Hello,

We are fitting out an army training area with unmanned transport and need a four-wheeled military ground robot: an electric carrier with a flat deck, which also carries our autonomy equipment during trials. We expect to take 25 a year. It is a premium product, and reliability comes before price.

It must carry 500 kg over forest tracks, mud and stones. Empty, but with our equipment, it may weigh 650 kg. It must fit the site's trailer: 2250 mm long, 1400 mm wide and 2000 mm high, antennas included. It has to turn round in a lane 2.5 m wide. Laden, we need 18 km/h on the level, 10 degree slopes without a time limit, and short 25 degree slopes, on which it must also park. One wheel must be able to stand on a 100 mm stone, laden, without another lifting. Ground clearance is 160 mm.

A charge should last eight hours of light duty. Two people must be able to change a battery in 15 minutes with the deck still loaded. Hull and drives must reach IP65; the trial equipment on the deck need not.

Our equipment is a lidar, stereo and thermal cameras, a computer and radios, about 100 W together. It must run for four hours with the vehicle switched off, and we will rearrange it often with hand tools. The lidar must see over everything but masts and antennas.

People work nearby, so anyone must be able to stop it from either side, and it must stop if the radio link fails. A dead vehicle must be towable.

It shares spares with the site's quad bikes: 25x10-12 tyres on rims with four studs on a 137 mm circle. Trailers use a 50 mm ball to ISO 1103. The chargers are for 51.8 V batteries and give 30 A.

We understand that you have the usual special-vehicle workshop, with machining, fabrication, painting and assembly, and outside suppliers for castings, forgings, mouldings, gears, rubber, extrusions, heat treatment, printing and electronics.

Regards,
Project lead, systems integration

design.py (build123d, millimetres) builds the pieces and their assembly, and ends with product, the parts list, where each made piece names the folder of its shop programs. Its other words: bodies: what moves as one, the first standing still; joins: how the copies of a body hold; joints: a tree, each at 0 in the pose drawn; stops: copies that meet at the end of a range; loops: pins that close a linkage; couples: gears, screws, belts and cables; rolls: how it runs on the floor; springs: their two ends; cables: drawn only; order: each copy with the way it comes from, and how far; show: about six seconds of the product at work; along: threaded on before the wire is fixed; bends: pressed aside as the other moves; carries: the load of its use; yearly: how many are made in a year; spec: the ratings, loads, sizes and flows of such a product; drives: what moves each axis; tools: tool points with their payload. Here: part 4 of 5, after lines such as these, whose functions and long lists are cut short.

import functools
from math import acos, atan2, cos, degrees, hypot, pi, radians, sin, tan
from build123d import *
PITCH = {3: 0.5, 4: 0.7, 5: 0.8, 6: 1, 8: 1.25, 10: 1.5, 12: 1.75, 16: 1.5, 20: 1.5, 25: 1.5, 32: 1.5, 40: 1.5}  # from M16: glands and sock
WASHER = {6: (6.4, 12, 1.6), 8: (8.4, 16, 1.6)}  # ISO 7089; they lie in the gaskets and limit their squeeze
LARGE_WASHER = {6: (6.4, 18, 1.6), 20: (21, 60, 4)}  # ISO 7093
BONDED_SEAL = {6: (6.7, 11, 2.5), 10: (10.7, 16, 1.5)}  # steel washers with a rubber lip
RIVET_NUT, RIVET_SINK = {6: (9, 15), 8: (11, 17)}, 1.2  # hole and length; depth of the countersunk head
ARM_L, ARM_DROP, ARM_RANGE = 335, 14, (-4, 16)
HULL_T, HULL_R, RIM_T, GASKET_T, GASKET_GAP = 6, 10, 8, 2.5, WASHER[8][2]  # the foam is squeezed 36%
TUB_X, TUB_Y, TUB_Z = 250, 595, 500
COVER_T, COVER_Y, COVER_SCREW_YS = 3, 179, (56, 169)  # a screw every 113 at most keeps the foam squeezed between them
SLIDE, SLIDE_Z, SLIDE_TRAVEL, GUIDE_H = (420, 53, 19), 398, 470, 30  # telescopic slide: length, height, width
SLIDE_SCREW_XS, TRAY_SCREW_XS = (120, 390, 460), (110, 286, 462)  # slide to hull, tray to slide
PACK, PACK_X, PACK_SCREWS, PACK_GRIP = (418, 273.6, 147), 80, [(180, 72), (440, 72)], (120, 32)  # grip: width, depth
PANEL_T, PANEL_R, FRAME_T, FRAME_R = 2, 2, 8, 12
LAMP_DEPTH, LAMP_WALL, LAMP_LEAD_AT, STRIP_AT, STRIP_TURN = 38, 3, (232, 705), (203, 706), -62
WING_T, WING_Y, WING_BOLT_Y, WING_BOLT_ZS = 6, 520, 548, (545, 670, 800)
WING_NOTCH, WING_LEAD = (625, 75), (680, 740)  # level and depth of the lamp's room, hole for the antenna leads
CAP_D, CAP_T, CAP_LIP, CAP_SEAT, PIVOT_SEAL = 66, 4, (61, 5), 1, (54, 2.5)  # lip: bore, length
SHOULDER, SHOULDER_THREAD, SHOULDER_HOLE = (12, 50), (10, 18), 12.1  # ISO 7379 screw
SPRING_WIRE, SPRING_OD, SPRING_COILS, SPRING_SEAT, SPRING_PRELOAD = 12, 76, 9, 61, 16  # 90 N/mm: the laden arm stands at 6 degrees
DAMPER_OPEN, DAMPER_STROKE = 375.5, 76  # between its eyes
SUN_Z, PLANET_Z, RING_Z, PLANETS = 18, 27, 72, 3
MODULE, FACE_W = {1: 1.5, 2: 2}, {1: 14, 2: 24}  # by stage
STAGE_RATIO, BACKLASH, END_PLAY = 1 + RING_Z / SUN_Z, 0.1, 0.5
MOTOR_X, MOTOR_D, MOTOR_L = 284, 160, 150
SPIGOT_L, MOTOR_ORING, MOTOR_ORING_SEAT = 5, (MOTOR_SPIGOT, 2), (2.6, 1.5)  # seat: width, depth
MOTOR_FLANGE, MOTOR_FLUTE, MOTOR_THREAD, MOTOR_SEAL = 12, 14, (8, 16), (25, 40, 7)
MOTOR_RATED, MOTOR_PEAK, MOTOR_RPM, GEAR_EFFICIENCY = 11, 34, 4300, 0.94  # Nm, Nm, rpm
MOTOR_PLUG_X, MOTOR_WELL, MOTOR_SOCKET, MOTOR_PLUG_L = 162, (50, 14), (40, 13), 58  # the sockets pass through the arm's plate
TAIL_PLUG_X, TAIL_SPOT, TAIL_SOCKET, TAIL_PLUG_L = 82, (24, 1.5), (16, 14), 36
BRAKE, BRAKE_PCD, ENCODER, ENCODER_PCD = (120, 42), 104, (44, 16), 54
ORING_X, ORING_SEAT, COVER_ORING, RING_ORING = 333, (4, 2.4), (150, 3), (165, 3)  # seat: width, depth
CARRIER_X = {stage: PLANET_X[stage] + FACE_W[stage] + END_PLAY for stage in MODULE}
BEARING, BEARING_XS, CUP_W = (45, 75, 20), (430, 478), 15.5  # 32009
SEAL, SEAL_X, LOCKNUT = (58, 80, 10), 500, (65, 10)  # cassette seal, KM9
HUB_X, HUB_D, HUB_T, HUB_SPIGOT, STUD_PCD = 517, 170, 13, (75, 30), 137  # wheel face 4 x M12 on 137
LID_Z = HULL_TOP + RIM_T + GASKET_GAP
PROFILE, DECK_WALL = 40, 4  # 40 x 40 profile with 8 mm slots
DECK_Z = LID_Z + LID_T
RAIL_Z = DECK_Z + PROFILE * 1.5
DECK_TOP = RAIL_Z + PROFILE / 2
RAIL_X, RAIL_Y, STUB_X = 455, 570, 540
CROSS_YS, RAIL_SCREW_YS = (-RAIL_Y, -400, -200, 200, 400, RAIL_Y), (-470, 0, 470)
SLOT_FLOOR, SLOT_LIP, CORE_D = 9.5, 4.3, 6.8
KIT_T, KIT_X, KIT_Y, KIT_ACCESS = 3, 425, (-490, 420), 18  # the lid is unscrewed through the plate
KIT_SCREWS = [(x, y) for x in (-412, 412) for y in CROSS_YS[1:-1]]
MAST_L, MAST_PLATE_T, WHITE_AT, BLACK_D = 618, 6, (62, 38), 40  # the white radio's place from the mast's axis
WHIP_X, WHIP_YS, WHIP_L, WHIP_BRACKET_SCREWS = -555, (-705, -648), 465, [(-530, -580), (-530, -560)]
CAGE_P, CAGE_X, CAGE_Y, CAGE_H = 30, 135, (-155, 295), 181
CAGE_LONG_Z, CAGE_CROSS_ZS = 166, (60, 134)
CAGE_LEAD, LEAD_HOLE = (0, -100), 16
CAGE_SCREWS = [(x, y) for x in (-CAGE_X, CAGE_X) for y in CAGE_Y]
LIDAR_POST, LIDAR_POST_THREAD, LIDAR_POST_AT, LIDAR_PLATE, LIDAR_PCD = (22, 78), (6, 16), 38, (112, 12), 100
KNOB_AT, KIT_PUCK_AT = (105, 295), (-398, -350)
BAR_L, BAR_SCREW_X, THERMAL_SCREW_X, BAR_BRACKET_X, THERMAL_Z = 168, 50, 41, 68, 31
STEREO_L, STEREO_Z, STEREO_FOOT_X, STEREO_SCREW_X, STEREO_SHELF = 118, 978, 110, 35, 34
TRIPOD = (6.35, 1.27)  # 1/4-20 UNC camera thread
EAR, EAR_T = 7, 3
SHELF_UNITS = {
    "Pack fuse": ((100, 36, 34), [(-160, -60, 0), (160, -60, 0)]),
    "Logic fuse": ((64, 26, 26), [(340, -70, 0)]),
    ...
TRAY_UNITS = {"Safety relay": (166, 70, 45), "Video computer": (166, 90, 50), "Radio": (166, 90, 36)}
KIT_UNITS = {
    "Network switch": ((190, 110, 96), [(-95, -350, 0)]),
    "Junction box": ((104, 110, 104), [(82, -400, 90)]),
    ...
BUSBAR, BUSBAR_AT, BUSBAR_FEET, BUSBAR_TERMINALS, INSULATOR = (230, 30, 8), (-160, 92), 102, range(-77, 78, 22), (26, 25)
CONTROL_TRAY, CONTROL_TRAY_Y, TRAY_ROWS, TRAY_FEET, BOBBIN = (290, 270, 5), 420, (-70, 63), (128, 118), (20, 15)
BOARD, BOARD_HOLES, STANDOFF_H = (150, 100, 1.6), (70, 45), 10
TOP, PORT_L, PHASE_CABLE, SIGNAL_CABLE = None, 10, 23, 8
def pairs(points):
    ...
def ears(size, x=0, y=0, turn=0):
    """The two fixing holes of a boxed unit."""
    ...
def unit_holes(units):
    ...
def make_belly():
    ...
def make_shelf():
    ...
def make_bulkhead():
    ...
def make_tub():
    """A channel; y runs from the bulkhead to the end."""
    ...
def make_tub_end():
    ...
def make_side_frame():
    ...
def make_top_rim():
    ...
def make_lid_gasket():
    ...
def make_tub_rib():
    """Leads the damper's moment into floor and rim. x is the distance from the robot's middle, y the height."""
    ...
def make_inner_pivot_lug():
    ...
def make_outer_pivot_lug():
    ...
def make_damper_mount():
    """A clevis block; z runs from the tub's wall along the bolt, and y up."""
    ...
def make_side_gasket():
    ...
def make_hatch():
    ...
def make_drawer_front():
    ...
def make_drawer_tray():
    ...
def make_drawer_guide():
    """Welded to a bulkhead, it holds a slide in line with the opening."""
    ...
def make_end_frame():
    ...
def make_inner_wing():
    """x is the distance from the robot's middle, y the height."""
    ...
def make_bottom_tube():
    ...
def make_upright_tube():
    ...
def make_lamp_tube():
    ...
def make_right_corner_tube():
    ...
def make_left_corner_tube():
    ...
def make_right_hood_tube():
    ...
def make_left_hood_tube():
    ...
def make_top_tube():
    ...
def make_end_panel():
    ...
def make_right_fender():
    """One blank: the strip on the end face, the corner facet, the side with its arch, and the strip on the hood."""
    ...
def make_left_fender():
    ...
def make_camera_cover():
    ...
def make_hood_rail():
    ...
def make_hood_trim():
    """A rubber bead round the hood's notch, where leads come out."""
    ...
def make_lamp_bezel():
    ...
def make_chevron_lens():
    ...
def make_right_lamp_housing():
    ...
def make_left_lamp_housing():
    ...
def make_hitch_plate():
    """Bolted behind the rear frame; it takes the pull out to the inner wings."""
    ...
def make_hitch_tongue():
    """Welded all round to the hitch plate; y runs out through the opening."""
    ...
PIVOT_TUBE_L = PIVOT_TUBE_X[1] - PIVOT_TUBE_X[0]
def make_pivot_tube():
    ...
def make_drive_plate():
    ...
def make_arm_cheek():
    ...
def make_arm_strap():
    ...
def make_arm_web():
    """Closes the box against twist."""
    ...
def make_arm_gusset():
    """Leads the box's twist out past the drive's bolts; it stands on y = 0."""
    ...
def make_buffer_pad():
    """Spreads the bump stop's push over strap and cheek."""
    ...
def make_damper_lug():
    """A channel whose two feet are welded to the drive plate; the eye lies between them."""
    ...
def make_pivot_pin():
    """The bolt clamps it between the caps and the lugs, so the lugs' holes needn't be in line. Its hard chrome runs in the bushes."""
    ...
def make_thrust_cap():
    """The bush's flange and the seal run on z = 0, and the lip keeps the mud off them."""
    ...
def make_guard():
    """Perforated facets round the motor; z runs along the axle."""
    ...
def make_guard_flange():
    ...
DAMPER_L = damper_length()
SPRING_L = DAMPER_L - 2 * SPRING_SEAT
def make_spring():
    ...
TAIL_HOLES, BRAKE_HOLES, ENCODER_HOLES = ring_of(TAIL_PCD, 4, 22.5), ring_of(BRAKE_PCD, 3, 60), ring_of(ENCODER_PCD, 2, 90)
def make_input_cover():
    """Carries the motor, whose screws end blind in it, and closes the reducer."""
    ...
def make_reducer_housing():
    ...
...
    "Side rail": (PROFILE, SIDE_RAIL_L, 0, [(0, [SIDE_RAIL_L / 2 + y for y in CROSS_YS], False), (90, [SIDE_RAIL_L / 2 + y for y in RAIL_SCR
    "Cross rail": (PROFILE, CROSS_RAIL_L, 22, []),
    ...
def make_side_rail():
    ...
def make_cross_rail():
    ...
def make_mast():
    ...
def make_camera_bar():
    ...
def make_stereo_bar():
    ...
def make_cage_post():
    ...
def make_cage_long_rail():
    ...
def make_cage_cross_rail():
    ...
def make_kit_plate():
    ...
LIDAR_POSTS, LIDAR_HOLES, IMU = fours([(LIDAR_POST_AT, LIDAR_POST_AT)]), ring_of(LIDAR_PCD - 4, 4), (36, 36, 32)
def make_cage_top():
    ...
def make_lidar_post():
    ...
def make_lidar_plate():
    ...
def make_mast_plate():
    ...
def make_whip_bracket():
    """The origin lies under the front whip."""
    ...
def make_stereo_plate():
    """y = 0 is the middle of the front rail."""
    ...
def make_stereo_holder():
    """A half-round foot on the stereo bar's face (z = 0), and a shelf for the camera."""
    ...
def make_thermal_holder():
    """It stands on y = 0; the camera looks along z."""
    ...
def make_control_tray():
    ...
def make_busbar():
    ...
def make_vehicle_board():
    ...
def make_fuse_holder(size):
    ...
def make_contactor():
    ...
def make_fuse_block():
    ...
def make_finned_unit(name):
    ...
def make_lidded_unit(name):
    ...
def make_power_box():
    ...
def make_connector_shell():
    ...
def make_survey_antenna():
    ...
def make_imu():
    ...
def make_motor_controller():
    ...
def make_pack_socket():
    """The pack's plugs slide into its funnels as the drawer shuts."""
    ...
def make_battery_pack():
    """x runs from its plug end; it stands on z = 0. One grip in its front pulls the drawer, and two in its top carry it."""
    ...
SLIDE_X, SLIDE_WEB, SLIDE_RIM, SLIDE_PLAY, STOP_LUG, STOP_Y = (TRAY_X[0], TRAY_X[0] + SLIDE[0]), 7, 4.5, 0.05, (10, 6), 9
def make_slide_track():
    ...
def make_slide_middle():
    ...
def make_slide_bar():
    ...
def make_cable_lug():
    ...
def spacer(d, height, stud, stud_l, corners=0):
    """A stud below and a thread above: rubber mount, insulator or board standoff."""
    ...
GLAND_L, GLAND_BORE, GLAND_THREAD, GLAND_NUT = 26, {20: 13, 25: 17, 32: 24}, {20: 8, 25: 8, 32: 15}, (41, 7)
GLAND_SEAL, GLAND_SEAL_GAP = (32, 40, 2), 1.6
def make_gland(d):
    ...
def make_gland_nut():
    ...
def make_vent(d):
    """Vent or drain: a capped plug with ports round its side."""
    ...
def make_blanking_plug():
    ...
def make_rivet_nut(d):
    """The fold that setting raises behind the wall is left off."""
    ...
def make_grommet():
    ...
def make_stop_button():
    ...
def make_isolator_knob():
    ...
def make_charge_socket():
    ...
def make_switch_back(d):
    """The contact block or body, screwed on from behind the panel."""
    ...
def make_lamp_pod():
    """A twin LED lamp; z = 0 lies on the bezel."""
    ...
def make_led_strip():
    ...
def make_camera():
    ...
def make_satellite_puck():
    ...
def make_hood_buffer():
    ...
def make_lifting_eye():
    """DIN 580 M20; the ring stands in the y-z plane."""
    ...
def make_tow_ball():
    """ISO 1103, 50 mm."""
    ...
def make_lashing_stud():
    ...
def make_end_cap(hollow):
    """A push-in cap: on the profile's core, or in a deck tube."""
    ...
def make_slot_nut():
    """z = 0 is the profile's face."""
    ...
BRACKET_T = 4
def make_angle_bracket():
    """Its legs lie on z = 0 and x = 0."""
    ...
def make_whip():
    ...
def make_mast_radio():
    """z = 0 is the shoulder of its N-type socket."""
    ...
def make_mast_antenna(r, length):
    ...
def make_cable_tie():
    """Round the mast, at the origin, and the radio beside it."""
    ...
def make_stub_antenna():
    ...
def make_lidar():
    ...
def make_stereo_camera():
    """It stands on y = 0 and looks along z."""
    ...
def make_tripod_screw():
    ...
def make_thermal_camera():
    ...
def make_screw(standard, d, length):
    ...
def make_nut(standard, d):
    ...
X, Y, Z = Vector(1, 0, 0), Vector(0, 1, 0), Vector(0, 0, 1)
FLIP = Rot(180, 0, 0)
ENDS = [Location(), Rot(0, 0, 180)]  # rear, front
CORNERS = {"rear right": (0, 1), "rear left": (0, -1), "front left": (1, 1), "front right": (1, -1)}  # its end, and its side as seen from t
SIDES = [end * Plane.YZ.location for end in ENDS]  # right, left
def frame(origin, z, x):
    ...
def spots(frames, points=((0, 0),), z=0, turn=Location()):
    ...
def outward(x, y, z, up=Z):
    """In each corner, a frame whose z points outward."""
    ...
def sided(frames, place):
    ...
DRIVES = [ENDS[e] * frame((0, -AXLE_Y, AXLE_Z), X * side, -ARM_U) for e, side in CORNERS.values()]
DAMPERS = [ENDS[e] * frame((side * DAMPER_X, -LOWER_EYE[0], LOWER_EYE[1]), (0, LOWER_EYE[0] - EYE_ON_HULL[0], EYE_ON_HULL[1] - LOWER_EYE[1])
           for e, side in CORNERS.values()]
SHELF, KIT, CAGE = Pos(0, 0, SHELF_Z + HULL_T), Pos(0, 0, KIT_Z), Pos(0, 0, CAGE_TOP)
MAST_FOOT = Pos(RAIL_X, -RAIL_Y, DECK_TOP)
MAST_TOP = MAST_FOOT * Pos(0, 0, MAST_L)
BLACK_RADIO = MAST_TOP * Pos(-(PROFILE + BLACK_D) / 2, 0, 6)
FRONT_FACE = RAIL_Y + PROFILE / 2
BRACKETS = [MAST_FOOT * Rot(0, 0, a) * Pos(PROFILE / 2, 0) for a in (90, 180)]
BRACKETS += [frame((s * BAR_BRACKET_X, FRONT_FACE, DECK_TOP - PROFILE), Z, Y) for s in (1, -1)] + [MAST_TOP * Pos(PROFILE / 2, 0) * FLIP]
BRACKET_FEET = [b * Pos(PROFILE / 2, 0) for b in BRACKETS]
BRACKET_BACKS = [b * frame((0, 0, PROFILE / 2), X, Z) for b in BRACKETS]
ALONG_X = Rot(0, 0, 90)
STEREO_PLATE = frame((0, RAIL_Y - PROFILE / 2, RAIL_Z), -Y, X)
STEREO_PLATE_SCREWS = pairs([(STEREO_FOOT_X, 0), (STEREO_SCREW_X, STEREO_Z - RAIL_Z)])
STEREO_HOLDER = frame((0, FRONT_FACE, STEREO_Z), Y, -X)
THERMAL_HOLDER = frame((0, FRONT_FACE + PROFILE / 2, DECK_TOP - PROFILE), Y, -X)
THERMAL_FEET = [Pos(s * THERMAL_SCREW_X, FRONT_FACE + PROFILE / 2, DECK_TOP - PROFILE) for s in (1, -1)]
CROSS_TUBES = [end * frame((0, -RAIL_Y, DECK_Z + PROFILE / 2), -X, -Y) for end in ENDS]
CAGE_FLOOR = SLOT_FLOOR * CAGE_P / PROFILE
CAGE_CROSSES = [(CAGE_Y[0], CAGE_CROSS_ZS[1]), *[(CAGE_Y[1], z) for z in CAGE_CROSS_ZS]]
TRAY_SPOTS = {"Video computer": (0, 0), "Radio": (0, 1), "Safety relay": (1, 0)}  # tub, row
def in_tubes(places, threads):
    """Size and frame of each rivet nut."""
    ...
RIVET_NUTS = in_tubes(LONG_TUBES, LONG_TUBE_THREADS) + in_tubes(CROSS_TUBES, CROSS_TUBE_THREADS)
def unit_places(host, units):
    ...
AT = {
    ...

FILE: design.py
    "Small rivet nut": [f for d, f in RIVET_NUTS if d == 6],
    "Lashing stud": [f for _, f in in_tubes(CROSS_TUBES, CROSS_TUBE_THREADS[1:3])],
    "Side rail": [end * frame((RAIL_X, SIDE_RAIL_L / 2, RAIL_Z), -Y, X) for end in ENDS],
    "Cross rail": [frame((-CROSS_RAIL_L / 2, y, RAIL_Z), X, Y) for y in CROSS_YS],
    "Rail cap": sided(ENDS, lambda side: frame((side * RAIL_X, -FRONT_FACE, RAIL_Z), -Y, X)),
    "Cross rail screw": spots(SIDES, [(y, RAIL_Z) for y in CROSS_YS], RAIL_X + SLOT_FLOOR),
    "Side rail screw": spots(ENDS, [(RAIL_X, y) for y in RAIL_SCREW_YS], RAIL_Z + SLOT_FLOOR),
    "Kit plate": [Pos(0, 0, DECK_TOP)],
    "Kit nut": spots([Location()], KIT_SCREWS, DECK_TOP),
    "Kit screw": spots([KIT], KIT_SCREWS),
    **unit_places(KIT, KIT_UNITS),
    "Cage post": spots([KIT], CAGE_SCREWS),
    "Cage long rail": [KIT * frame((s * CAGE_X, CAGE_Y[0] + CAGE_P / 2, CAGE_LONG_Z), Y, X) for s in (1, -1)],
    "Cage cross rail": [KIT * frame((-CAGE_CROSS_L / 2, y, z), X, Y) for y, z in CAGE_CROSSES],
    "Cage screw": [KIT * frame((x, y + s * CAGE_FLOOR, CAGE_LONG_Z), Y * s, X) for x in (CAGE_X, -CAGE_X) for y, s in zip(CAGE_Y, (-1, 1))]
    + [KIT * frame((s * (CAGE_X + CAGE_FLOOR), y, z), X * s, Y) for y, z in CAGE_CROSSES for s in (1, -1)],
    "Cage top": [CAGE * Pos(0, 0, -KIT_T)],
    "Cage top screw": spots([CAGE], CAGE_SCREWS),
    "Cage foot screw": spots([KIT], CAGE_SCREWS, -KIT_T, FLIP),
    "Grommet": [outward(TUB_X + WING_T, *WING_LEAD)[1], CAGE * Pos(*CAGE_LEAD)],
    "Stub antenna": spots([CAGE], pairs([KNOB_AT])),
    "Stub nut": spots([CAGE], pairs([KNOB_AT]), -KIT_T, FLIP),
    "Inertial sensor": [CAGE],
    "Lidar post": spots([CAGE], LIDAR_POSTS),
    "Post screw": spots([CAGE], LIDAR_POSTS, -KIT_T, FLIP),
    "Lidar plate": [CAGE * Pos(0, 0, LIDAR_POST[1])],
    "Lidar plate screw": spots([CAGE], LIDAR_POSTS, LIDAR_POST[1] + LIDAR_PLATE[1]),
    "Lidar": [CAGE * Pos(0, 0, LIDAR_POST[1] + LIDAR_PLATE[1])],
    "Lidar screw": spots([CAGE], LIDAR_HOLES, LIDAR_POST[1] + LIDAR_PLATE[1] + 4),
    "Mast": [MAST_FOOT],
    "Angle bracket": BRACKETS,
    "Bracket nut": BRACKET_FEET[:2] + spots(BRACKET_FEET[2:4], turn=ALONG_X) + BRACKET_BACKS[:2] + spots(BRACKET_BACKS[2:4], turn=ALONG_X) + BRACKET_BACKS[4:],
    "Bracket screw": spots(BRACKET_FEET[:4] + BRACKET_BACKS, z=BRACKET_T),
    "Mast plate": [MAST_TOP],
    "Mast screw": [MAST_TOP * Pos(0, 0, MAST_PLATE_T)],
    "Mast plate screw": spots(BRACKET_FEET[4:], z=BRACKET_T),
    "Mast radio": [MAST_TOP * Pos(*WHITE_AT), BLACK_RADIO],
    "White antenna": [MAST_TOP * Pos(*WHITE_AT, MAST_PLATE_T)],
    "Black antenna": [BLACK_RADIO],
    "Cable tie": [MAST_TOP * Pos(0, 0, z) for z in (-52, -102)],
    "Whip bracket": [Pos(WHIP_X, WHIP_YS[1], LID_Z)],
    "Whip bracket screw": spots([Location()], WHIP_BRACKET_SCREWS, LID_Z, FLIP),
    "Whip antenna": [Pos(WHIP_X, y, DECK_Z) for y in WHIP_YS],
    "Camera bar": [frame((-BAR_L / 2, FRONT_FACE + PROFILE / 2, DECK_Z + PROFILE / 2), X, Y)],
    "Camera bar screw": [frame((s * BAR_SCREW_X, FRONT_FACE + PROFILE / 2 + SLOT_FLOOR, DECK_Z + PROFILE / 2), Y, X) for s in (1, -1)],
    "Thermal holder": [THERMAL_HOLDER],
    "Thermal camera": [THERMAL_HOLDER * Pos(0, THERMAL_Z)],
    "Holder nut": THERMAL_FEET + [STEREO_HOLDER],
    "Holder washer": spots(THERMAL_FEET + [STEREO_HOLDER], z=6),
    "Holder screw": spots(THERMAL_FEET + [STEREO_HOLDER], z=6 + LARGE_WASHER[6][2]),
    "Stereo plate": [STEREO_PLATE],
    "Stereo nut": spots([STEREO_PLATE], STEREO_PLATE_SCREWS),
    "Stereo screw": spots([STEREO_PLATE], STEREO_PLATE_SCREWS, KIT_T),
    "Stereo bar": [frame((-STEREO_L / 2, RAIL_Y, STEREO_Z), X, Y)],
    "Stereo holder": [STEREO_HOLDER],
    "Stereo camera": [STEREO_HOLDER * Pos(0, STEREO_SHELF, 24)],
    "Tripod screw": [STEREO_HOLDER * frame((0, STEREO_SHELF - 6, 24), -Y, X)],
}
AT["Tray unit screw"] = spots([AT[name][0] for name in TRAY_SPOTS], ears(TRAY_UNITS["Radio"]), EAR_T)
AT["Kit unit screw"] = spots([KIT], unit_holes(KIT_UNITS), EAR_T)
AT["Kit unit nut"] = spots([KIT], unit_holes(KIT_UNITS), -KIT_T, FLIP)
AT["Sensor screw"] = spots([CAGE], ears(IMU), EAR_T)
AT["Sensor nut"] = spots([CAGE], ears(IMU), -KIT_T, FLIP)

# Standard, thread and length.
SCREWS = {
    "Mount screw": ("ISO4762", 10, 25), "Slide screw": ("ISO4762", 6, 30), "Pack screw": ("ISO7380", 6, 12), "Cover screw": ("ISO7380", 6, 12),
    "Frame bolt": ("ISO4762", 10, 35), "Panel screw": ("ISO7380", 6, 10), "Lamp screw": ("TAPPING", 2.9, 13), "Pod screw": ("ISO7380", 5, 12),
    "Camera screw": ("ISO7380", 3, 16), "Hood rail screw": ("ISO10642", 5, 16), "Hitch screw": ("ISO10642", 8, 20), "Guard screw": ("ISO4762", 8, 12),
    "Pivot bolt": ("ISO4762", 20, 220), "Lower damper bolt": ("ISO4762", 12, 60), "Drive bolt": ("ISO4762", 10, 60), "Sun set screw": ("ISO4026", 5, 5),
    "Motor screw": ("ISO4762", 8, 25), "Brake screw": ("ISO4762", 5, 50), "Encoder screw": ("ISO4762", 3, 8), "Tail screw": ("ISO4762", 5, 16),
    "Shelf screw": ("ISO7380", 5, 8), "Busbar screw": ("ISO7380", 6, 16), "Terminal screw": ("ISO4762", 8, 16), "Controller screw": ("ISO4762", 6, 12),
    "Tray screw": ("ISO7380", 6, 12), "Tray unit screw": ("ISO7380", 5, 8), "Board screw": ("ISO7380", 3, 6), "Lid screw": ("ISO7380", 8, 16),
    "Cross rail screw": ("ISO7380", 8, 45), "Side rail screw": ("ISO7380", 8, 45), "Kit screw": ("ISO7380", 6, 12), "Kit unit screw": ("ISO7380", 5, 16),
    "Cage screw": ("ISO7380", 6, 35), "Cage top screw": ("ISO7380", 6, 12), "Cage foot screw": ("ISO7380", 6, 12), "Sensor screw": ("ISO7380", 5, 16),
    "Post screw": ("ISO7380", 6, 12), "Lidar plate screw": ("ISO10642", 6, 25), "Lidar screw": ("ISO7380", 4, 12), "Bracket screw": ("ISO7380", 6, 12),
    "Mast screw": ("ISO7380", 8, 20), "Mast plate screw": ("ISO7380", 6, 10), "Whip bracket screw": ("ISO7380", 6, 20), "Camera bar screw": ("ISO7380", 8, 45),
    "Holder screw": ("ISO7380", 6, 16), "Stereo screw": ("ISO7380", 6, 12), "Drawer screw": ("ISO7380", 6, 8), "Socket screw": ("ISO7380", 5, 8),
    "Brace screw": ("ISO7380", 8, 16), "Service screw": ("ISO7380", 6, 16), "Case screw": ("ISO4762", 6, 40), "Carrier set screw": ("ISO4026", 8, 12),
}
NUTS = {"Frame nut": ("ISO7040", 10), "Eye nut": ("ISO4032", 20), "Ball nut": ("ISO7040", 20), "Buffer nut": ("ISO7040", 8), "Damper nut": ("ISO7040", 12),
        "Stub nut": ("ISO7040", 6), "Kit unit nut": ("ISO7040", 5), "Sensor nut": ("ISO7040", 5), "Pivot nut": ("ISO7040", 20)}


def placed(name, piece=None):
    """Every copy of a piece in its place; screws and nuts come from their lists."""
    if piece is None:
        piece = make_screw(*SCREWS[name]) if name in SCREWS else make_nut(*NUTS[name])
    return [place * piece for place in AT[name]]


if __name__ == "__main__":
    assembly = Compound(children=[
        *placed("Belly", make_belly()),  # Belly
        *placed("Shelf", make_shelf()),  # Shelf
        *placed("Bulkhead", make_bulkhead()),  # Bulkhead
        *placed("Side frame", make_side_frame()),  # Side frame
        *placed("Tub", make_tub()),  # Tub
        *placed("Tub end", make_tub_end()),  # Tub end
        *placed("Top rim", make_top_rim()),  # Top rim
        *placed("Tub rib", make_tub_rib()),  # Tub rib
        *placed("Inner pivot lug", make_inner_pivot_lug()),  # Inner pivot lug
        *placed("Outer pivot lug", make_outer_pivot_lug()),  # Outer pivot lug
        *placed("Damper mount", make_damper_mount()),  # Damper mount
        *placed("Mount seal", sleeve(*BONDED_SEAL[10])),  # Mount seal
        *placed("Mount screw"),  # Mount screw
        *placed("Bump stop", make_bump_stop()),  # Bump stop
        *placed("Buffer nut"),  # Buffer nut
        *placed("Drawer guide", make_drawer_guide()),  # Drawer guide
        *placed("Bay vent", make_vent(25)),  # Bay vent
        *placed("Bay drain", make_vent(16)),  # Bay drain
        *placed("Pack socket", make_pack_socket()),  # Pack socket
        *placed("Socket screw"),  # Socket screw
        *placed("Slide track", make_slide_track()),  # Slide track
        *placed("Slide middle", make_slide_middle()),  # Slide middle
        *placed("Slide bar", make_slide_bar()),  # Slide bar
        *placed("Slide seal", sleeve(*BONDED_SEAL[6])),  # Slide seal
        *placed("Slide screw"),  # Slide screw
        *placed("Drawer screw"),  # Drawer screw
        *placed("Drawer tray", make_drawer_tray()),  # Drawer tray
        *placed("Drawer front", make_drawer_front()),  # Drawer front
        *placed("Battery pack", make_battery_pack()),  # Battery pack
        *placed("Pack screw"),  # Pack screw
        *placed("Side gasket", make_side_gasket()),  # Side gasket
        *placed("Hatch", make_hatch()),  # Hatch
        *placed("Cover washer", sleeve(*WASHER[6])),  # Cover washer
        *placed("Cover screw"),  # Cover screw
        *placed("End frame", make_end_frame()),  # End frame
        *placed("Inner wing", make_inner_wing()),  # Inner wing
        *placed("Frame seal", sleeve(*BONDED_SEAL[10])),  # Frame seal
        *placed("Frame bolt"),  # Frame bolt
        *placed("Frame nut"),  # Frame nut
        *placed("Right deck brace", make_right_deck_brace()),  # Right deck brace
        *placed("Left deck brace", make_left_deck_brace()),  # Left deck brace
        *placed("Bottom tube", make_bottom_tube()),  # Bottom tube
        *placed("Upright tube", make_upright_tube()),  # Upright tube
        *placed("Lamp tube", make_lamp_tube()),  # Lamp tube
        *placed("Right corner tube", make_right_corner_tube()),  # Right corner tube
        *placed("Left corner tube", make_left_corner_tube()),  # Left corner tube
        *placed("Right hood tube", make_right_hood_tube()),  # Right hood tube
        *placed("Left hood tube", make_left_hood_tube()),  # Left hood tube
        *placed("Top tube", make_top_tube()),  # Top tube
        *placed("End panel", make_end_panel()),  # End panel
        *placed("Right fender", make_right_fender()),  # Right fender
        *placed("Left fender", make_left_fender()),  # Left fender
        *placed("Panel screw"),  # Panel screw
        *placed("Lamp bezel", make_lamp_bezel()),  # Lamp bezel
        *placed("Red lens", make_chevron_lens()),  # Red lens
        *placed("Green lens", make_chevron_lens()),  # Green lens
        *placed("Right lamp housing", make_right_lamp_housing()),  # Right lamp housing
        *placed("Left lamp housing", make_left_lamp_housing()),  # Left lamp housing
        *placed("Lamp screw"),  # Lamp screw
        *placed("Lamp pod", make_lamp_pod()),  # Lamp pod
        *placed("Pod screw"),  # Pod screw
        *placed("LED strip", make_led_strip()),  # LED strip
        *placed("Camera cover", make_camera_cover()),  # Camera cover
        *placed("Camera", make_camera()),  # Camera
        *placed("Camera screw"),  # Camera screw
        *placed("Satellite puck", make_satellite_puck()),  # Satellite puck
        *placed("Antenna nut", make_nut("ISO4035", 12)),  # Antenna nut
        *placed("Hood rail", make_hood_rail()),  # Hood rail
        *placed("Hood rail screw"),  # Hood rail screw
        *placed("Hood buffer", make_hood_buffer()),  # Hood buffer
        *placed("Hood trim", make_hood_trim()),  # Hood trim
        *placed("Lifting eye", make_lifting_eye()),  # Lifting eye
        *placed("Eye nut"),  # Eye nut
        *placed("Hitch plate", make_hitch_plate()),  # Hitch plate
        *placed("Hitch tongue", make_hitch_tongue()),  # Hitch tongue
        *placed("Hitch screw"),  # Hitch screw
        *placed("Tow ball", make_tow_ball()),  # Tow ball
        *placed("Ball nut"),  # Ball nut
        *placed("Isolator knob", make_isolator_knob()),  # Isolator knob
        *placed("Isolator body", make_switch_back(62)),  # Isolator body
        *placed("Charge socket", make_charge_socket()),  # Charge socket
        *placed("Socket back", make_switch_back(36)),  # Socket back
        *placed("Stop button", make_stop_button()),  # Stop button
        *placed("Stop contacts", make_switch_back(36)),  # Stop contacts
        *placed("Pivot tube", make_pivot_tube()),  # Pivot tube
        *placed("Drive plate", make_drive_plate()),  # Drive plate
        *placed("Arm cheek", make_arm_cheek()),  # Arm cheek
        *placed("Arm strap", make_arm_strap()),  # Arm strap
        *placed("Arm web", make_arm_web()),  # Arm web
        *placed("Arm gusset", make_arm_gusset()),  # Arm gusset
        *placed("Buffer pad", make_buffer_pad()),  # Buffer pad
        *placed("Damper lug", make_damper_lug()),  # Damper lug
        *placed("Pivot bush", make_pivot_bush()),  # Pivot bush
        *placed("Pivot pin", make_pivot_pin()),  # Pivot pin
        *placed("Thrust cap", make_thrust_cap()),  # Thrust cap
        *placed("Pivot seal", make_o_ring(*PIVOT_SEAL)),  # Pivot seal
        *placed("Pivot washer", sleeve(*LARGE_WASHER[20])),  # Pivot washer
        *placed("Pivot bolt"),  # Pivot bolt
        *placed("Pivot nut"),  # Pivot nut
        *placed("Guard", make_guard()),  # Guard
        *placed("Guard flange", make_guard_flange()),  # Guard flange
        *placed("Guard screw"),  # Guard screw
        *placed("Damper body", make_damper_body()),  # Damper body
        *placed("Damper rod", make_damper_rod()),  # Damper rod
        *placed("Spring", make_spring()),  # Spring
        *placed("Spring collar", make_spring_collar()),  # Spring collar
        *placed("Upper damper bolt", make_upper_damper_bolt()),  # Upper damper bolt
        *placed("Lower damper bolt"),  # Lower damper bolt
        *placed("Damper nut"),  # Damper nut
        *placed("Input cover", make_input_cover()),  # Input cover
        *placed("Reducer housing", make_reducer_housing()),  # Reducer housing
        *placed("Cover O-ring", make_o_ring(*COVER_ORING)),  # Cover O-ring
        *placed("Ring O-ring", make_o_ring(*RING_ORING)),  # Ring O-ring
        *placed("Case screw"),  # Case screw
        *placed("Breather", make_breather()),  # Breather
        *placed("Oil plug", make_oil_plug()),  # Oil plug
        *placed("Drive bolt"),  # Drive bolt
        *placed("Ring dowel", make_dowel()),  # Ring dowel
        *placed("First ring", make_first_ring()),  # First ring
        *placed("Second ring", make_second_ring()),  # Second ring
        *placed("First sun", make_first_sun()),  # First sun
        *placed("Sun set screw"),  # Sun set screw
        *placed("Second sun", make_second_sun()),  # Second sun
        *placed("First carrier", make_first_carrier()),  # First carrier
        *placed("Second carrier", make_second_carrier()),  # Second carrier
        *placed("Carrier set screw"),  # Carrier set screw
        *placed("First planet", make_first_planet()),  # First planet
        *placed("First planet pin", make_first_planet_pin()),  # First planet pin
        *placed("First needle bearing", make_needle_bearing(1)),  # First needle bearing
        *placed("Second planet", make_second_planet()),  # Second planet
        *placed("Second planet pin", make_second_planet_pin()),  # Second planet pin
        *placed("Second needle bearing", make_needle_bearing(2)),  # Second needle bearing
        *placed("Pilot bearing", make_needle_bearing(1)),  # Pilot bearing
        *placed("Output shaft", make_output_shaft()),  # Output shaft
        *placed("Bearing cone", make_bearing_cone()),  # Bearing cone
        *placed("Bearing cup", make_bearing_cup()),  # Bearing cup
        *placed("Locknut", make_locknut()),  # Locknut
        *placed("Hub seal", make_shaft_seal(*SEAL)),  # Hub seal
        *placed("Wheel stud", make_wheel_stud()),  # Wheel stud
        *placed("Motor stator", make_motor_stator()),  # Motor stator
        *placed("Motor rotor", make_motor_rotor()),  # Motor rotor
        *placed("Motor O-ring", make_o_ring(*MOTOR_ORING)),  # Motor O-ring
        *placed("Motor seal", make_shaft_seal(*MOTOR_SEAL)),  # Motor seal
        *placed("Motor screw"),  # Motor screw
        *placed("Brake body", make_brake_body()),  # Brake body
        *placed("Brake disc", make_brake_disc()),  # Brake disc
        *placed("Brake screw"),  # Brake screw
        *placed("Encoder body", make_encoder_body()),  # Encoder body
        *placed("Encoder ring", make_encoder_ring()),  # Encoder ring
        *placed("Encoder screw"),  # Encoder screw
        *placed("Tail cover", make_tail_cover()),  # Tail cover
        *placed("Tail gasket", make_tail_gasket()),  # Tail gasket
        *placed("Tail screw"),  # Tail screw
        *placed("Motor plug", make_plug(MOTOR_SOCKET[0], MOTOR_PLUG_L, PHASE_CABLE)),  # Motor plug
        *placed("Tail socket", make_tail_socket()),  # Tail socket
        *placed("Tail plug", make_plug(TAIL_SOCKET[0], TAIL_PLUG_L, SIGNAL_CABLE)),  # Tail plug
        *placed("Rim", make_rim()),  # Rim
        *placed("Tyre", make_tyre()),  # Tyre
        *placed("Wheel nut", make_wheel_nut()),  # Wheel nut
        *placed("Pack fuse", make_fuse_holder(SHELF_UNITS["Pack fuse"][0])),  # Pack fuse
        *placed("Logic fuse", make_fuse_holder(SHELF_UNITS["Logic fuse"][0])),  # Logic fuse
        *placed("Charge fuse", make_fuse_holder(SHELF_UNITS["Charge fuse"][0])),  # Charge fuse
        *placed("Contactor", make_contactor()),  # Contactor
        *placed("Fuse block", make_fuse_block()),  # Fuse block
        *placed("Converter 24 V", make_finned_unit("Converter 24 V")),  # Converter 24 V
        *placed("Converter 12 V", make_finned_unit("Converter 12 V")),  # Converter 12 V
        *placed("Kit charger", make_finned_unit("Kit charger")),  # Kit charger
        *placed("Brake release", make_lidded_unit("Brake release")),  # Brake release
        *placed("Video computer", make_finned_unit("Video computer")),  # Video computer
        *placed("Radio", make_finned_unit("Radio")),  # Radio
        *placed("Safety relay", make_lidded_unit("Safety relay")),  # Safety relay
        *placed("Shelf screw"),  # Shelf screw
        *placed("Insulator", spacer(*INSULATOR, 6, HULL_T, 8)),  # Insulator
        *placed("Busbar", make_busbar()),  # Busbar
        *placed("Busbar screw"),  # Busbar screw
        *placed("Cable lug", make_cable_lug()),  # Cable lug
        *placed("Terminal washer", sleeve(*WASHER[8])),  # Terminal washer
        *placed("Terminal screw"),  # Terminal screw
        *placed("Motor controller", make_motor_controller()),  # Motor controller
        *placed("Controller screw"),  # Controller screw
        *placed("Control tray", make_control_tray()),  # Control tray
        *placed("Rubber mount", spacer(*BOBBIN, 6, HULL_T)),  # Rubber mount
        *placed("Tray screw"),  # Tray screw
        *placed("Vehicle board", make_vehicle_board()),  # Vehicle board
        *placed("Standoff", spacer(5.5, STANDOFF_H, 3, 5, 6)),  # Standoff
        *placed("Board screw"),  # Board screw
        *placed("Phase gland", make_gland(32)),  # Phase gland
        *placed("Gland seal", sleeve(*GLAND_SEAL)),  # Gland seal
        *placed("Gland nut", make_gland_nut()),  # Gland nut
        *placed("Signal gland", make_gland(20)),  # Signal gland
        *placed("Side gland", make_gland(20)),  # Side gland
        *placed("Main gland", make_gland(25)),  # Main gland
        *placed("Charge gland", make_gland(25)),  # Charge gland
        *placed("End gland", make_gland(20)),  # End gland
        *placed("Shared gland", make_gland(20)),  # Shared gland
        *placed("Blanking plug", make_blanking_plug()),  # Blanking plug
        *placed("Lid gasket", make_lid_gasket()),  # Lid gasket
        *placed("Lid", make_lid()),  # Lid
        *placed("Lid washer", sleeve(*WASHER[8])),  # Lid washer
        *placed("Lid screw"),  # Lid screw
        *placed("Brace screw"),  # Brace screw
        *placed("Service gasket", make_service_gasket()),  # Service gasket
        *placed("Service washer", sleeve(*WASHER[6])),  # Service washer
        *placed("Service cover", make_service_cover()),  # Service cover
        *placed("Service screw"),  # Service screw
        *placed("Long deck tube", make_long_deck_tube()),  # Long deck tube
        *placed("Cross deck tube", make_cross_deck_tube()),  # Cross deck tube
        *placed("Tube cap", make_end_cap(True)),  # Tube cap
        *placed("Large rivet nut", make_rivet_nut(8)),  # Large rivet nut
        *placed("Small rivet nut", make_rivet_nut(6)),  # Small rivet nut
        *placed("Lashing stud", make_lashing_stud()),  # Lashing stud
        *placed("Side rail", make_side_rail()),  # Side rail
        *placed("Cross rail", make_cross_rail()),  # Cross rail
        *placed("Rail cap", make_end_cap(False)),  # Rail cap
        *placed("Cross rail screw"),  # Cross rail screw
        *placed("Side rail screw"),  # Side rail screw
        *placed("Kit plate", make_kit_plate()),  # Kit plate
        *placed("Kit nut", make_slot_nut()),  # Kit nut
        *placed("Kit screw"),  # Kit screw
        *placed("Network switch", make_lidded_unit("Network switch")),  # Network switch
        *placed("Junction box", make_lidded_unit("Junction box")),  # Junction box
        *placed("Power box", make_power_box()),  # Power box
        *placed("Connector shell", make_connector_shell()),  # Connector shell
        *placed("Survey antenna", make_survey_antenna()),  # Survey antenna
        *placed("Kit computer", make_finned_unit("Kit computer")),  # Kit computer
        *placed("Kit battery", make_lidded_unit("Kit battery")),  # Kit battery
        *placed("Cage post", make_cage_post()),  # Cage post
        *placed("Cage long rail", make_cage_long_rail()),  # Cage long rail
        *placed("Cage cross rail", make_cage_cross_rail()),  # Cage cross rail
        *placed("Cage screw"),  # Cage screw
        *placed("Cage top", make_cage_top()),  # Cage top
        *placed("Cage top screw"),  # Cage top screw
        *placed("Cage foot screw"),  # Cage foot screw
        *placed("Grommet", make_grommet()),  # Grommet
        *placed("Stub antenna", make_stub_antenna()),  # Stub antenna
        *placed("Stub nut"),  # Stub nut
        *placed("Inertial sensor", make_imu()),  # Inertial sensor
        *placed("Lidar post", make_lidar_post()),  # Lidar post
        *placed("Post screw"),  # Post screw
        *placed("Lidar plate", make_lidar_plate()),  # Lidar plate
        *placed("Lidar plate screw"),  # Lidar plate screw
        *placed("Lidar", make_lidar()),  # Lidar
        *placed("Lidar screw"),  # Lidar screw
        *placed("Mast", make_mast()),  # Mast
        *placed("Angle bracket", make_angle_bracket()),  # Angle bracket
        *placed("Bracket nut", make_slot_nut()),  # Bracket nut
        *placed("Bracket screw"),  # Bracket screw
        *placed("Mast plate", make_mast_plate()),  # Mast plate
        *placed("Mast screw"),  # Mast screw
        *placed("Mast plate screw"),  # Mast plate screw
        *placed("Mast radio", make_mast_radio()),  # Mast radio
        *placed("White antenna", make_mast_antenna(11, 211)),  # White antenna
        *placed("Black antenna", make_mast_antenna(7.5, 186)),  # Black antenna
        *placed("Cable tie", make_cable_tie()),  # Cable tie
        *placed("Whip bracket", make_whip_bracket()),  # Whip bracket
        *placed("Whip bracket screw"),  # Whip bracket screw
        *placed("Whip antenna", make_whip()),  # Whip antenna
        *placed("Camera bar", make_camera_bar()),  # Camera bar
        *placed("Camera bar screw"),  # Camera bar screw
        *placed("Thermal holder", make_thermal_holder()),  # Thermal holder
        *placed("Thermal camera", make_thermal_camera()),  # Thermal camera

        *placed("Holder nut", make_slot_nut()),  # Holder nut
        *placed("Holder washer", sleeve(*LARGE_WASHER[6])),  # Holder washer
        *placed("Holder screw"),  # Holder screw
        *placed("Stereo plate", make_stereo_plate()),  # Stereo plate
        *placed("Stereo nut", make_slot_nut()),  # Stereo nut
        *placed("Stereo screw"),  # Stereo screw
        *placed("Stereo bar", make_stereo_bar()),  # Stereo bar
        *placed("Stereo holder", make_stereo_holder()),  # Stereo holder
        *placed("Stereo camera", make_stereo_camera()),  # Stereo camera
        *placed("Tripod screw", make_tripod_screw()),  # Tripod screw
        *placed("Tray unit screw"),  # Tray unit screw
        *placed("Kit unit screw"),  # Kit unit screw
        *placed("Kit unit nut"),  # Kit unit nut
        *placed("Sensor screw"),  # Sensor screw
        *placed("Sensor nut"),  # Sensor nut
    ])

# ================================================================ Product
BROWN, BLACK, BRIGHT, STEEL = "#8a6654 paint", "#1c1d20 paint", "aluminium", "steel"
SHEET, TUBE, PROFILE_ALLOY = "aluminium 5052-H32", "aluminium 6061-T6", "aluminium 6063-T6"
MADE = {name: (material, finish) for material, finish, names in (
    (SHEET, BLACK, ("Belly", "Shelf", "Bulkhead", "Side frame", "Tub", "Tub end", "Tub rib", "Top rim", "Inner pivot lug", "Outer pivot lug", "Drawer tray",
                    "Drawer guide", "Drawer front", "Hatch", "End frame", "Inner wing", "Lamp bezel", "Camera cover", "Hood rail", "Lid", "Service cover", "Whip bracket",
                    "Right deck brace", "Left deck brace")),
    (SHEET, BROWN, ("End panel", "Right fender", "Left fender")),
    (SHEET, BRIGHT, ("Control tray", "Kit plate", "Cage top", "Lidar plate", "Mast plate", "Stereo plate")),
    (TUBE, BLACK, ("Bottom tube", "Upright tube", "Lamp tube", "Right corner tube", "Left corner tube", "Right hood tube", "Left hood tube", "Top tube",
                   "Long deck tube", "Cross deck tube", "Damper mount", "Tail cover", "Lidar post")),
    (PROFILE_ALLOY, BRIGHT, tuple(BARS)),
    ("aluminium 7075-T6", BRIGHT, ("Input cover", "Reducer housing")),
    ("structural steel S355", BLACK, ("Hitch plate", "Hitch tongue", "Pivot tube", "Drive plate", "Arm cheek", "Arm strap", "Arm web", "Arm gusset", "Buffer pad",
                                      "Damper lug")),
    ("mild steel S235", BLACK, ("Guard", "Guard flange")),
    ("alloy steel 42CrMo4", STEEL, ("First ring", "Second ring", "First carrier", "Second carrier")),
    ("alloy steel 42CrMo4", "zinc steel", ("Output shaft",)),
    ("alloy steel 42CrMo4", "chrome", ("Pivot pin",)),
    ("stainless steel 303", "stainless steel", ("Thrust cap",)),
    ("case-hardening steel 16MnCr5", STEEL, ("First sun", "Second sun", "First planet", "Second planet", "First planet pin", "Second planet pin")),
    ("spring steel", BLACK, ("Spring",)),
    ("foam", "black rubber", ("Side gasket", "Lid gasket", "Service gasket", "Tail gasket")),  # closed-cell EPDM
    ("rubber EPDM", "black rubber", ("Hood trim",)),
    ("acrylic", "#ff4a3a plastic", ("Red lens",)),
    ("acrylic", "#5cf0a8 plastic", ("Green lens",)),
    ("PA12", "black plastic", ("Right lamp housing", "Left lamp housing")),
    ("PA12", "#e8e2d0 plastic", ("Stereo holder", "Thermal holder")),
    ("copper", "copper", ("Busbar",)),
    ("FR4", "green plastic", ("Vehicle board",)),
) for name in names}


def male(d, z0, z1, pitch=None):
    return [{"male": True, "d": d, "pitch": pitch or PITCH[d], "from": [0, 0, z0], "to": [0, 0, z1]}]


def female(d, z0, z1, points=((0, 0),), pitch=None):
    return [{"male": False, "d": d, "pitch": pitch or PITCH[d], "from": [x, y, z0], "to": [x, y, z1]} for x, y in points]


def female_along(d, start, end, pitch=None):
    return [{"male": False, "d": d, "pitch": pitch or PITCH[d], "from": list(start), "to": list(end)}]


def male_along(d, start, end):
    return [{**thread, "male": True} for thread in female_along(d, start, end)]


def bought(what, finish, material, grams, threads=()):
    return {"bought": what, "finish": finish, "material": material, "grams": grams, **({"threads": threads} if threads else {})}


def gland(d, more=""):
    return bought(f"cable gland M{d}x1.5 IP68{more}", "black plastic", "PA6", d, male(d, 0, -GLAND_THREAD[d]))


def slide_threads(xs, z0, z1):
    return female(6, z0, z1, [(x, 0) for x in xs])


MOTOR = "permanent-magnet motor 48 V 3 kW, 11 Nm to 2600 rpm, 4300 rpm top, 34 Nm peak, with thermistor, oil-tight flange and keyed socket, IP67"
DRAWER_SLIDE = f"aluminium telescopic ball slide 53x19x420, {SLIDE_TRAVEL} travel, with end stops, locks in and out, 120 kg a pair"
BRAKE_UNIT, ENCODER_UNIT = "spring-applied brake 24 V 25 W, 25 Nm, with release screws", "hollow-shaft magnetic encoder 5 V, 4096 counts"
DAMPER = f"coil-over damper, {DAMPER_OPEN} open, {DAMPER_STROKE} stroke, 12 eyes, with rebound cushion"
WHEEL, TAPER = "wheel: tubeless tyre 25x10-12 on a steel rim 12x8, 4 x 137", "taper roller bearing 32009"
SLOT_NUT = bought("slot nut M6 for 8 mm slots", "zinc steel", STEEL, 9, female(6, -1, -9.8))
LARGE_SEAL = bought("bonded seal M10, 10.7x16x1.5", "zinc steel", STEEL, 1)
GREY, WHITE = "#b8bec4 plastic", "white plastic"
BOUGHT = {
    "Motor stator": bought(MOTOR, BLACK, "aluminium", 9000, female(5, -MOTOR_L, 12 - MOTOR_L, TAIL_HOLES + BRAKE_HOLES)
                           + male_along(MOTOR_SOCKET[0], *[(MOTOR_PAD + x, 0, MOTOR_PLUG_X - MOTOR_X) for x in (0, MOTOR_SOCKET[1])])),
    "Motor rotor": bought(MOTOR, STEEL, STEEL, 3600),
    "Brake body": bought(BRAKE_UNIT, "zinc steel", STEEL, 2400, female(3, -BRAKE[1], 8 - BRAKE[1], ENCODER_HOLES)),
    "Brake disc": bought(BRAKE_UNIT, "blackened steel", STEEL, 300),
    "Encoder body": bought(ENCODER_UNIT, "black plastic", "PBT-GF30", 40),
    "Encoder ring": bought(ENCODER_UNIT, STEEL, STEEL, 20),
    "Bearing cone": bought(TAPER, STEEL, STEEL, 230),
    "Bearing cup": bought(TAPER, STEEL, STEEL, 110),
    "First needle bearing": bought("drawn-cup needle bearing HK1212", STEEL, STEEL, 9),
    "Pilot bearing": bought("drawn-cup needle bearing HK1212", STEEL, STEEL, 9),
    "Second needle bearing": bought("drawn-cup needle bearing HK2020", STEEL, STEEL, 21),
    "Hub seal": bought("cassette shaft seal 58x80x10", "black rubber", "rubber NBR", 55),
    "Locknut": bought("self-locking bearing nut KM9, M45x1.5", STEEL, STEEL, 120, female(45, 0, LOCKNUT[1], pitch=1.5)),
    "Cover O-ring": {"bought": "ORING 150x3", "material": "rubber NBR"},
    "Ring O-ring": {"bought": "ORING 165x3", "material": "rubber NBR"},
    "Pivot seal": {"bought": "ORING 54x2.5", "material": "rubber NBR"},
    "Motor O-ring": {"bought": "ORING 110x2", "material": "rubber NBR"},
    "Mount seal": LARGE_SEAL, "Frame seal": LARGE_SEAL,
    "Motor seal": bought("shaft seal 25x40x7", "black rubber", "rubber FKM", 9),
    "Slide seal": bought("bonded seal M6, 6.7x11x2.5", "zinc steel", STEEL, 1),
    "Pivot washer": bought("large washer ISO 7093, 21x60x4", "zinc steel", STEEL, 78),
    "Terminal washer": {"bought": "ISO7089 M8"},
    "Cable lug": bought("angled cable lug M8", "zinc steel", "copper", 30),
    "Slide track": bought(DRAWER_SLIDE, BRIGHT, "aluminium", 510, slide_threads(SLIDE_SCREW_XS, SLIDE[2], SLIDE[2] - SLIDE_WEB)),
    "Slide middle": bought(DRAWER_SLIDE, BRIGHT, "aluminium", 290),
    "Slide bar": bought(DRAWER_SLIDE, BRIGHT, "aluminium", 260, slide_threads(TRAY_SCREW_XS, 0, SLIDE_WEB)),
    "Bay vent": bought("breather and burst vent M25x1.5 IP67, opens at 50 mbar", "black plastic", "PA6", 15, male(25, 0, -HULL_T)),
    "Bay drain": bought("one-way drain M16x1.5 IP66", "black plastic", "PA6", 7, male(16, 0, -HULL_T)),
    "Breather": bought("gearbox breather M10x1 with membrane, IP67", "brass", "brass", 18, male(10, 0, -10, 1)),
    "Lid washer": {"bought": "ISO7089 M8"}, "Cover washer": {"bought": "ISO7089 M6"}, "Service washer": {"bought": "ISO7089 M6"},
    "Holder washer": bought("large washer ISO 7093, 6.4x18x1.6", "zinc steel", STEEL, 3),
    "Antenna nut": {"bought": "ISO4035 M12x1"},
    **{f"{word} rivet nut": bought(f"countersunk knurled rivet nut M{d}", "stainless steel", "stainless steel 304", d - 2, female(d, -6, -RIVET_NUT[d][1]))
       for word, d in (("Large", 8), ("Small", 6))},
    "Ring dowel": bought("hardened dowel pin ISO 8734, 8x24", STEEL, STEEL, 9),
    "Oil plug": bought("magnetic oil plug DIN 906 M10x1", "zinc steel", STEEL, 5, male(10, 0, -10, 1)),
    "Wheel stud": bought("knurled wheel stud M12x36, grade 10.9", "zinc steel", STEEL, 40, male(12, HUB_T, 36)),
    "Wheel nut": bought("flanged wheel nut M12, grade 10", "zinc steel", STEEL, 22, female(12, 0, 14)),
    "Rim": bought(WHEEL, BLACK, STEEL, 4800),
    "Tyre": bought(WHEEL, "#2e2a28 rubber", "rubber NR", 9700),
    "Pivot bush": bought("flanged PTFE composite bush 40x44x26", "bronze", "bronze", 70),
    "Upper damper bolt": bought("shoulder screw ISO 7379, 12x50, M10", "blackened steel", STEEL, 70, male(SHOULDER_THREAD[0], -SHOULDER[1], -SHOULDER[1] - 16)),
    "Damper body": bought(DAMPER, "blackened steel", STEEL, 850, male(42, SPRING_SEAT + SPRING_L - 40, DAMPER_L - 34, 1.5)),
    "Damper rod": bought(DAMPER, "chrome", STEEL, 500),
    "Spring collar": bought("spring collar M42x1.5", BLACK, "aluminium", 90, female(42, -6, 10, pitch=1.5)),
    "Bump stop": bought("polyurethane bump stop 50x70, 90 Shore A, 10 kN at 20 mm, with M8 stud", "black rubber", "TPU", 160, male(8, 0, -18)),
    "Battery pack": bought("lithium-ion pack 14S16P 51.8 V 80 Ah 200 A, with protection board and thermistor, its own fuse, contactor and precharge, CAN and pilot loop, IP67",
                           "dark grey paint", "aluminium", 38000,
                           [t for s in (1, -1) for x, z in PACK_SCREWS
                            for t in female_along(6, (x - PACK_X, s * PACK[1] / 2, z - COVER_T), (x - PACK_X, s * (PACK[1] / 2 - 12), z - COVER_T))]),
    "Pack socket": bought("blind-mate battery socket 60 V 200 A, inserts floating by 2, with pilot and CAN contacts", "black plastic", "PBT-GF30", 420),
    **{f"{word} fuse": bought(f"fuse {amps} A 70 V in a covered holder", "black plastic", "PBT-GF30", grams)
       for word, amps, grams in (("Pack", 160, 140), ("Logic", 25, 50), ("Charge", 40, 50))},
    "Contactor": bought("contactor 400 A with precharge, coil 24 V 4 W", "black plastic", "PBT-GF30", 600),
    "Fuse block": bought("fuse block 70 V, 4 x 125 A", "black plastic", "PBT-GF30", 420),
    "Converter 24 V": bought("isolated DC-DC converter 48 V to 24 V 300 W", BRIGHT, "aluminium", 900),
    "Converter 12 V": bought("isolated DC-DC converter 48 V to 12 V 200 W", BRIGHT, "aluminium", 800),
    "Kit charger": bought("isolated LiFePO4 charger 48 V to 14.4 V 15 A, with output fuse", BRIGHT, "aluminium", 550),
    "Brake release": bought("fused diode module 24 V, 4 x 2 A", "black plastic", "PC", 90),
    "Motor controller": bought("motor controller 48 V, 140 A steady and 250 A peak, with supply current limit, CAN, safe torque off", "black plastic", "aluminium", 1700),
    "Safety relay": bought("two-channel safety relay 24 V 6 A with radio stop and reset", "yellow plastic", "PC", 350),
    "Video computer": bought("video encoder and computer with Ethernet switch, inertial sensor and two-antenna satellite receiver, 12 V 25 W",
                             "dark grey paint", "aluminium", 900),
    "Radio": bought("two-antenna data radio 12 V 15 W", "dark grey paint", "aluminium", 600),
    "Insulator": bought("busbar insulator 25 high, M6", "red plastic", "PBT-GF30", 30, male(6, 0, -HULL_T) + female(6, INSULATOR[1], 3)),
    "Rubber mount": bought("rubber mount 20x15, M6", "black rubber", "rubber", 14, male(6, 0, -HULL_T) + female(6, BOBBIN[1], 3)),
    "Standoff": bought("hexagon standoff M3x10, male and female", "brass", "brass", 2, male(3, 0, -5) + female(3, STANDOFF_H, 3)),
    "Motor plug": bought("keyed three-pole plug 150 A for 25 mm2, M40x1.5 nut, IP67", "black plastic", "aluminium", 220, female(MOTOR_SOCKET[0], -PLUG_GRIP, 0)),
    "Tail socket": bought("keyed 12-pole panel socket M16x1.5 with face seal and leads, IP67", "zinc steel", "brass", 25,
                          male(TAIL_SOCKET[0], 0, -8) + male(TAIL_SOCKET[0], 3, TAIL_SOCKET[1], 0.75)),
    "Tail plug": bought("keyed 12-pole plug, M16x0.75 nut, IP67", "black plastic", "PA6", 20, female(TAIL_SOCKET[0], -PLUG_GRIP, 0, pitch=0.75)),
    "Phase gland": gland(32), "Main gland": gland(25), "Signal gland": gland(20), "Side gland": gland(20), "End gland": gland(20),
    "Gland seal": bought("flat sealing ring for M32 glands, 32x40x2", "black rubber", "rubber EPDM", 1),
    "Gland nut": bought("lock nut M32x1.5", "black plastic", "PA6", 6, female(32, 0, GLAND_NUT[1])),
    "Charge gland": gland(25, " with a two-hole insert"),  # the inserts are drawn as one bore
    "Shared gland": gland(20, " with a three-hole insert"),
    "Blanking plug": bought("blanking plug M20x1.5 IP68", "black plastic", "PA6", 5, male(20, 0, -8)),
    "Grommet": bought("push-in grommet for a 16 hole", "black rubber", "rubber EPDM", 1),
    "Stop button": bought("latching emergency stop button, 22 mm, IP67", "red plastic", "PA6", 45, male(22, 0, -14, 1)),
    "Stop contacts": bought("contact block, two break contacts 24 V 3 A, IP67", "black plastic", "PA6", 50, female(22, 0, -16, pitch=1)),
    "Isolator knob": bought("knob of the battery isolator switch, 22 mm", "black plastic", "PA6", 90, male(22, 0, -14, 1)),
    "Isolator body": bought("battery isolator switch 60 V 400 A, IP67", "black plastic", "PA6", 320, female(22, 0, -16, pitch=1)),
    "Charge socket": bought("charging socket 60 V 30 A with two 24 V recovery contacts and cap, 22 mm", "black plastic", "PA6", 50, male(22, 0, -14, 1)),
    "Socket back": bought("back shell of the charging socket", "black plastic", "PA6", 40, female(22, 0, -16, pitch=1)),
    "Lamp pod": bought("twin LED lamp 24 V 10 W, IP67", "#d8dade paint", "aluminium", 170,
                       female(5, LAMP_WALL - LAMP_DEPTH - 2 * PANEL_T, 12 + LAMP_WALL - LAMP_DEPTH - 2 * PANEL_T)),
    "LED strip": bought("LED module 24 V 1 W, IP67", WHITE, "PC", 8),
    "Camera": bought("driving camera 12 V 3 W, IP67", "black plastic", "aluminium", 180),
    "Satellite puck": bought("satellite antenna with M12x1 stud", "#4a4e54 plastic", "ASA", 70, male(12, 0, -20, 1)),
    "Hood buffer": bought("rubber buffer 20x20x18 with M6 stud", "black rubber", "rubber", 12, male(6, 0, -10)),
    "Lifting eye": bought("lifting eye DIN 580 M20", "stainless steel", "stainless steel 316", 450, male(20, 0, -30, 2.5)),
    "Tow ball": bought("tow ball ISO 1103, 50 mm, M20", "zinc steel", STEEL, 1100, male(20, 0, -48, 2.5)),
    "Lashing stud": bought("T-head lashing stud M8", "stainless steel", "stainless steel 304", 48, male(8, 0, -16)),
    "Tube cap": bought("plug for 40x40x4 tube", "black plastic", "HDPE", 9),
    "Rail cap": bought("end cap for 40x40 profile", "black plastic", "PA6", 7),
    "Kit nut": SLOT_NUT, "Bracket nut": SLOT_NUT, "Holder nut": SLOT_NUT, "Stereo nut": SLOT_NUT,
    "Angle bracket": bought("gusset bracket 40x40 for slotted profile", BRIGHT, "aluminium", 32),
    "Network switch": bought("network switch in a box, feeding two ports over Ethernet, 12 V 8 W", "#dfe3e4 plastic", "PC", 700),
    "Junction box": bought("junction box with the deck leads' sockets, IP66", GREY, "PC", 350),
    "Power box": bought("fused 12 V distribution box with switch, IP66", GREY, "aluminium", 1100),
    "Connector shell": bought("weatherproof connector shell", "#f08a28 plastic", "PP", 180),
    "Survey antenna": bought("survey satellite antenna", "#dfe3e4 plastic", "ASA", 320),
    "Kit computer": bought("fanless computer with two-antenna satellite receiver, 12 V 60 W", "#9aa6b4 paint", "aluminium", 3800),
    "Kit battery": bought("LiFePO4 battery 12.8 V 40 Ah with protection board and thermistor", "#2a9c9c plastic", "ABS", 5200),
    "Inertial sensor": bought("inertial sensor 12 V 1 W", "#b02030 paint", "aluminium", 60),
    "Stub antenna": bought("stub antenna with M6 stud", "black plastic", "ABS", 15, male(6, 0, -12)),
    "Lidar": bought("scanning lidar 12 V 18 W", BRIGHT, "aluminium", 450),
    "Stereo camera": bought("stereo camera 5 V 2 W", "black plastic", "aluminium", 170, female_along(TRIPOD[0], (0, 0, 0), (0, 10, 0), TRIPOD[1])),
    "Tripod screw": bought("flange-head screw 1/4-20 x 1/2", "stainless steel", "stainless steel 304", 7, male(TRIPOD[0], 0, -12.7, TRIPOD[1])),
    "Thermal camera": bought("thermal camera 5 V 1 W", "dark grey paint", "aluminium", 90),
    "Mast radio": bought("outdoor radio with N-type socket, fed over Ethernet, 12 V 7 W", WHITE, "ASA", 180, male(16, 0, 16, 1)),
    "White antenna": bought("rod antenna with N-type plug", "#d8d4c4 plastic", "PVC", 110, female(16, 0, 18, pitch=1)),
    "Black antenna": bought("dipole antenna with N-type plug", "black plastic", "ABS", 60, female(16, 0, 18, pitch=1)),
    "Whip antenna": bought("whip antenna with M12x1 base", "black plastic", "PA6", 130, male(12, 0, -14, 1)),
    "Cable tie": {**bought("cable tie 7x300", "black plastic", "PA6", 3), "flexible": True},
    **{name: {"bought": f"TAPPING {d}x{length}" if standard == "TAPPING" else f"{standard} M{d}x{length}"} for name, (standard, d, length) in SCREWS.items()},
    **{name: {"bought": f"{standard} M{d}"} for name, (standard, d) in NUTS.items()},
}
for name in ("Panel screw", "Lamp screw", "Camera screw", "Lid screw", "Brace screw"):
    BOUGHT[name]["finish"] = "stainless steel"
BOUGHT["Cover screw"]["finish"] = "blackened steel"


def folder(name):
    return "chevron_lens" if name.endswith("lens") else name.lower().replace(" ", "_")


def share(name, k, parts):
    """The numbers of the copies that belong to corner, end or side k."""
    count = len(AT[name]) // parts
    return range(k * count + 1, (k + 1) * count + 1)


def of(k, *names, parts=4):
    return [f"{name}-{i}" for name in names for i in share(name, k, parts)]


def one(name, k):
    return f"{name}-{k + 1}"


# ---------------------------------------------------------------- Bodies and joints
ARM_PIECES = ("Drive plate", "Pivot tube", "Arm cheek", "Arm strap", "Arm web", "Arm gusset", "Buffer pad", "Damper lug", "Pivot bush", "Guard", "Guard flange", "Guard screw",
              "Lower damper bolt", "Damper nut", "Input cover", "Reducer housing", "Cover O-ring", "Ring O-ring", "Case screw", "Oil plug", "Breather", "Drive bolt",
              "Ring dowel", "First ring", "Second ring", "Bearing cup", "Hub seal", "Motor stator", "Motor O-ring", "Motor seal", "Motor screw", "Brake body",
              "Brake screw", "Encoder body", "Encoder screw", "Tail cover", "Tail gasket", "Tail screw", "Motor plug", "Tail socket", "Tail plug")
BODIES = {
    "arm": ARM_PIECES,
    "wheel": ("Tyre", "Rim", "Output shaft", "Bearing cone", "Locknut", "Second carrier", "Carrier set screw", "Second planet pin", "Pilot bearing", "Wheel stud", "Wheel nut"),
    "carrier": ("First carrier", "Second sun", "First planet pin"),
    "rotor": ("Motor rotor", "First sun", "Sun set screw", "Brake disc", "Encoder ring"),
    "damper": ("Damper body", "Spring collar", "Spring"),
    "rod": ("Damper rod",),
}
# The battery drawers are locked in and shut behind their fronts, so they count as part of the hull
bodies, joints, couples, loops, springs, stops, drives = {"hull": ["Belly-1"]}, [], [], [], [], [], []


def point(place, x=0, y=0, z=0):
    return [round(v, 4) for v in (place * Pos(x, y, z)).position]


def way_of(place, local=Z):
    return [round(v, 6) + 0 for v in (place * Pos(local)).position - place.position]


def hinge(name, on, at, axis=(1, 0, 0), **more):
    joints.append({"name": name, "type": "hinge", "on": on, "moves": name, "at": at, "axis": list(axis), **more})


for k, (corner, (e, _)) in enumerate(CORNERS.items()):
    arm, wheel, first, rotor, damper, rod = (f"{corner} {part}" for part in BODIES)
    bodies.update({f"{corner} {part}": of(k, *names) for part, names in BODIES.items()})
    # The wheel's load sets the arm against its spring, and ends its bump travel in the progressive stop, short of the damper's end
    hinge(arm, "hull", point(AT["Pivot tube"][k], z=PIVOT_TUBE_L / 2), way_of(ENDS[e], -X), range=list(ARM_RANGE), holds_by="load")
    hinge(wheel, arm, point(DRIVES[k], z=BEARING_XS[1]))
    hinge(first, arm, point(DRIVES[k], z=CARRIER_X[2] + PILOT_L / 2))
    hinge(rotor, arm, point(DRIVES[k], z=MOTOR_X - 9))
    couples += [
        {"follows": first, "drive": wheel, "ratio": STAGE_RATIO, "between": [one("Second sun", k), one("Second planet", PLANETS * k)], "planet": True},
        {"follows": rotor, "drive": first, "ratio": STAGE_RATIO, "between": [one("First sun", k), one("First planet", PLANETS * k)], "planet": True},
    ]
    for word, stage, on in (("First", 1, first), ("Second", 2, wheel)):
        for i in range(PLANETS):
            name, n = f"{corner} planet {stage}{'abc'[i]}", PLANETS * k + i
            bodies[name] = [one(f"{word} planet", n), one(f"{word} needle bearing", n)]
            hinge(name, on, point(AT[f"{word} planet"][n], z=FACE_W[stage] / 2))
            couples.append({"follows": name, "drive": on, "ratio": -RING_Z / PLANET_Z, "between": [one(f"{word} planet", n), one(f"{word} ring", k)], "planet": True})
    hinge(damper, "hull", point(DAMPERS[k], z=DAMPER_L))
    joints.append({"name": rod, "type": "slide", "on": damper, "moves": rod, "at": point(DAMPERS[k], z=DAMPER_MOUTH), "axis": way_of(DAMPERS[k], -Z),
                   "range": ROD_RANGE})
    loops.append({"between": [rod, arm], "at": point(DAMPERS[k]), "axis": [1, 0, 0]})
    springs.append({"copy": one("Spring", k), "from": [rod, point(DAMPERS[k], z=SPRING_SEAT)], "to": [damper, point(DAMPERS[k], z=SPRING_SEAT + SPRING_L)]})
    stops.append({"joint": arm, "at": ARM_RANGE[0], "between": of(k, "Damper rod", "Damper body")})
    gain = STAGE_RATIO**2 * GEAR_EFFICIENCY
    drives.append({"joint": wheel, "by": [one("Motor stator", k), one("Motor rotor", k)], "rated": round(MOTOR_RATED * gain), "peak": round(MOTOR_PEAK * gain),
                   "speed": MOTOR_RPM * 6 / STAGE_RATIO**2, "brake": True})

# ---------------------------------------------------------------- Joins. Aluminium is TIG welded, steel MAG welded.
joins = []


def join(how, firsts, seconds):
    joins.extend([a, b, how] for a in firsts for b in seconds)
